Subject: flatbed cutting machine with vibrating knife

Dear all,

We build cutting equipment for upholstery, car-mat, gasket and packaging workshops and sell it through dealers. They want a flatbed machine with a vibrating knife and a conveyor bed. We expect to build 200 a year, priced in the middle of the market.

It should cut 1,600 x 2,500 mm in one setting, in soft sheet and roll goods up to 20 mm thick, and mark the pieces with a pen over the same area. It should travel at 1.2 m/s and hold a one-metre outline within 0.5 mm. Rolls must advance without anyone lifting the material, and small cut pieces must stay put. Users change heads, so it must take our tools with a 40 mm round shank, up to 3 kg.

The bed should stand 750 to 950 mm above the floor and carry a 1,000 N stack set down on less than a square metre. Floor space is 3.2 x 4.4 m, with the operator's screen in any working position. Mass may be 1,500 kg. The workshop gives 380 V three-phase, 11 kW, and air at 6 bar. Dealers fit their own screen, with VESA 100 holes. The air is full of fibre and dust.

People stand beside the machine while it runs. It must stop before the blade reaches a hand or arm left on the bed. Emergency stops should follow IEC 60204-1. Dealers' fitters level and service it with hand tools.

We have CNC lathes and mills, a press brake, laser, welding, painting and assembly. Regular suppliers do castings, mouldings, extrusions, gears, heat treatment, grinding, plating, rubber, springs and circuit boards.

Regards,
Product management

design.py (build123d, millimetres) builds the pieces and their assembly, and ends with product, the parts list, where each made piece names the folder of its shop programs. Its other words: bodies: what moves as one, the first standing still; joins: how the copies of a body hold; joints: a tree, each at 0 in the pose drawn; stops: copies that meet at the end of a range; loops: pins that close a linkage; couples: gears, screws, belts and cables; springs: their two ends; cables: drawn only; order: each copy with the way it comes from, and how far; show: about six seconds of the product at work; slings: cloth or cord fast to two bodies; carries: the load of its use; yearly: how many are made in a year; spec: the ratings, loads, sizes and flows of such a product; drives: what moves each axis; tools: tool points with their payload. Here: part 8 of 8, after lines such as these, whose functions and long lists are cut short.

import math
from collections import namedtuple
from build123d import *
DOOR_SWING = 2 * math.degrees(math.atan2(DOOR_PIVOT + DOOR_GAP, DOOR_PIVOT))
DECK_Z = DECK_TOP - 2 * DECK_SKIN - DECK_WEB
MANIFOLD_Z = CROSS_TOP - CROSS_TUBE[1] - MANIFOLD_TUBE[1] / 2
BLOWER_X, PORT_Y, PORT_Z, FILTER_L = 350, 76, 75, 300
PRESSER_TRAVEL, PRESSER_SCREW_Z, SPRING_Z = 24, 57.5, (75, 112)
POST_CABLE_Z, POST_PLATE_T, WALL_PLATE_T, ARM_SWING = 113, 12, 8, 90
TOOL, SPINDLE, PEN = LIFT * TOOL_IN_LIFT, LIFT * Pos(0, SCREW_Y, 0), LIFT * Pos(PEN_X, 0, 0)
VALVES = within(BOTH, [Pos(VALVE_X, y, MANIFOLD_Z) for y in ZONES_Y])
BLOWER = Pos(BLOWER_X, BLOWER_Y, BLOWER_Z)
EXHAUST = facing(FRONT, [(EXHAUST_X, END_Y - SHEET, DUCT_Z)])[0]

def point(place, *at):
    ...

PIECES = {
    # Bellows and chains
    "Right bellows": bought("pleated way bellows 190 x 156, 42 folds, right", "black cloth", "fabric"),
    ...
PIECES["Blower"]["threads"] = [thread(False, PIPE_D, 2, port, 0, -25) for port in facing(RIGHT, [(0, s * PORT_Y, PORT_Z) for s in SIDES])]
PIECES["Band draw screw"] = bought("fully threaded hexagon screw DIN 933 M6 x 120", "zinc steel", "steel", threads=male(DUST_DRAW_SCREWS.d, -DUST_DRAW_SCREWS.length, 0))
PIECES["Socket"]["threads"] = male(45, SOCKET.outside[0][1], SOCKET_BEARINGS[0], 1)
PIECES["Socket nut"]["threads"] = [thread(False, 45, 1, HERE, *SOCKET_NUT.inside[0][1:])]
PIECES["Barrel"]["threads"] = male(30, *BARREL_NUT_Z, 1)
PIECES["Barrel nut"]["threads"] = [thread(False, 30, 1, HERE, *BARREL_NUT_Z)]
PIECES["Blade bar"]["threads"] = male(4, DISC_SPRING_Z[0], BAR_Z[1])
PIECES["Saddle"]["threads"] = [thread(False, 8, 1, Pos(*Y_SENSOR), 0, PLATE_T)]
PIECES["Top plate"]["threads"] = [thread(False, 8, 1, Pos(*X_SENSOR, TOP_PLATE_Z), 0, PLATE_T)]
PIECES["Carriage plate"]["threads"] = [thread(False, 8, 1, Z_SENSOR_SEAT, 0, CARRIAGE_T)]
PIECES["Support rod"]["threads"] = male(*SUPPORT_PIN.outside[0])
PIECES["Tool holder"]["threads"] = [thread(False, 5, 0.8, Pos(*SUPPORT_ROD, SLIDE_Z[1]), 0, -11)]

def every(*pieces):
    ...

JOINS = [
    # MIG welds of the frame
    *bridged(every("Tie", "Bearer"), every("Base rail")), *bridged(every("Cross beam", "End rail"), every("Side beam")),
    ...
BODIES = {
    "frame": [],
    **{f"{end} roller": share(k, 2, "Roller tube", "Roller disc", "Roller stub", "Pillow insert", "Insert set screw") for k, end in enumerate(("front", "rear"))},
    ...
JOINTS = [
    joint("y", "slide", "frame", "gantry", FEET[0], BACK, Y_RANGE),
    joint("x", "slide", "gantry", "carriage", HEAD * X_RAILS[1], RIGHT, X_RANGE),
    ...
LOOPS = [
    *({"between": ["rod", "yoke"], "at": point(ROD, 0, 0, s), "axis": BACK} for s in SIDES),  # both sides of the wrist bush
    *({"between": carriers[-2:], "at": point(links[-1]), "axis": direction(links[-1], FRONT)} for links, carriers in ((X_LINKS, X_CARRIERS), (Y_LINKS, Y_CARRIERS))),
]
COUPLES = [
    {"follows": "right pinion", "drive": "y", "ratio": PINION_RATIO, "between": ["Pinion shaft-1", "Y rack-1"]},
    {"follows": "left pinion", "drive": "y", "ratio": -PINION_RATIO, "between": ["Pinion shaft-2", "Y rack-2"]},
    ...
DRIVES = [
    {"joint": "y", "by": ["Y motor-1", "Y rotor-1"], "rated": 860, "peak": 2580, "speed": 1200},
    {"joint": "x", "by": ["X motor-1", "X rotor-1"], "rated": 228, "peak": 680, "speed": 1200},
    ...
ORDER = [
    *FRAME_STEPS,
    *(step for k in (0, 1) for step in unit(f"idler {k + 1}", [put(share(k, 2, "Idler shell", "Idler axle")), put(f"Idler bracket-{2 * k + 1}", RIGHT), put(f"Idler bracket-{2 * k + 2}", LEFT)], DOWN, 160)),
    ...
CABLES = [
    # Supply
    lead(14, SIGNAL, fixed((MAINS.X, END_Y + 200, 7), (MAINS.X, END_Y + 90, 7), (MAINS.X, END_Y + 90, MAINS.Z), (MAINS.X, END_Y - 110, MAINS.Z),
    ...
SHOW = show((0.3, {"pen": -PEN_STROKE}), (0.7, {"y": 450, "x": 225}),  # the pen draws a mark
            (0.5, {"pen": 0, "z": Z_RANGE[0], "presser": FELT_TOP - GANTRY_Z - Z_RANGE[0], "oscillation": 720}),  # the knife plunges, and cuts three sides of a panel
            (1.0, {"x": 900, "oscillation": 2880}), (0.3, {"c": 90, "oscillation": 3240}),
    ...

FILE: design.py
product = {
    "name": "Vibrating knife flatbed cutting machine",
    "yearly": 200,
    "pieces": PIECES,
    "bodies": BODIES,
    "joins": JOINS,
    "joints": JOINTS,
    "loops": LOOPS,
    "couples": COUPLES,
    "drives": DRIVES,
    "tools": [{"on": "Socket-1", "at": point(TOOL), "payload_kg": 3}],
    "stops": [{"joint": "presser", "at": 0, "between": ["Presser stop screw-1", "Barrel-1"]}, {"joint": "presser", "at": PRESSER_TRAVEL, "between": ["Presser cap-1", "Barrel-1"]},
              *({"joint": name.lower(), "at": at, "between": [f"{name}-1", other]} for k, name in enumerate(("Right door", "Left door"))
                for at, other in ((0, f"Magnet-{k + 1}"), (DOOR_SWING, "Front panel-1"))),
              *({"joint": "monitor arm", "at": at, "between": ["Wall joint head-1", "Wall joint-1"]} for at in (0, ARM_SWING))],
    "springs": [{"copy": "Presser spring-1", "from": ["presser", point(TOOL, 0, 0, SPRING_Z[0])], "to": ["socket", point(TOOL, 0, 0, SPRING_Z[1])]}],
    "slings": [["Right bellows-1", "gantry", "carriage"], ["Left bellows-1", "gantry", "carriage"]],
    "cables": CABLES,
    "order": ORDER,
    "carries": [{"on": every("Deck plate"), "newtons": 1000}],
    "show": SHOW,
    "spec": {"grams": 1250000, "volts": 380, "watts": 11000, "mates": [["Monitor stand-1", "VESA 100"]],
             "flows": [{"of": "air", "bar": 0.3, "in": point(VALVES[0], 0, 0, DECK_Z - MANIFOLD_Z), "out": point(BLOWER, -10, -PORT_Y, PORT_Z), "bore": 44},
                       {"of": "air", "bar": 0.02, "in": point(BLOWER, -10, PORT_Y, PORT_Z), "out": point(EXHAUST, 0, 0, 5), "bore": 50}]},
}
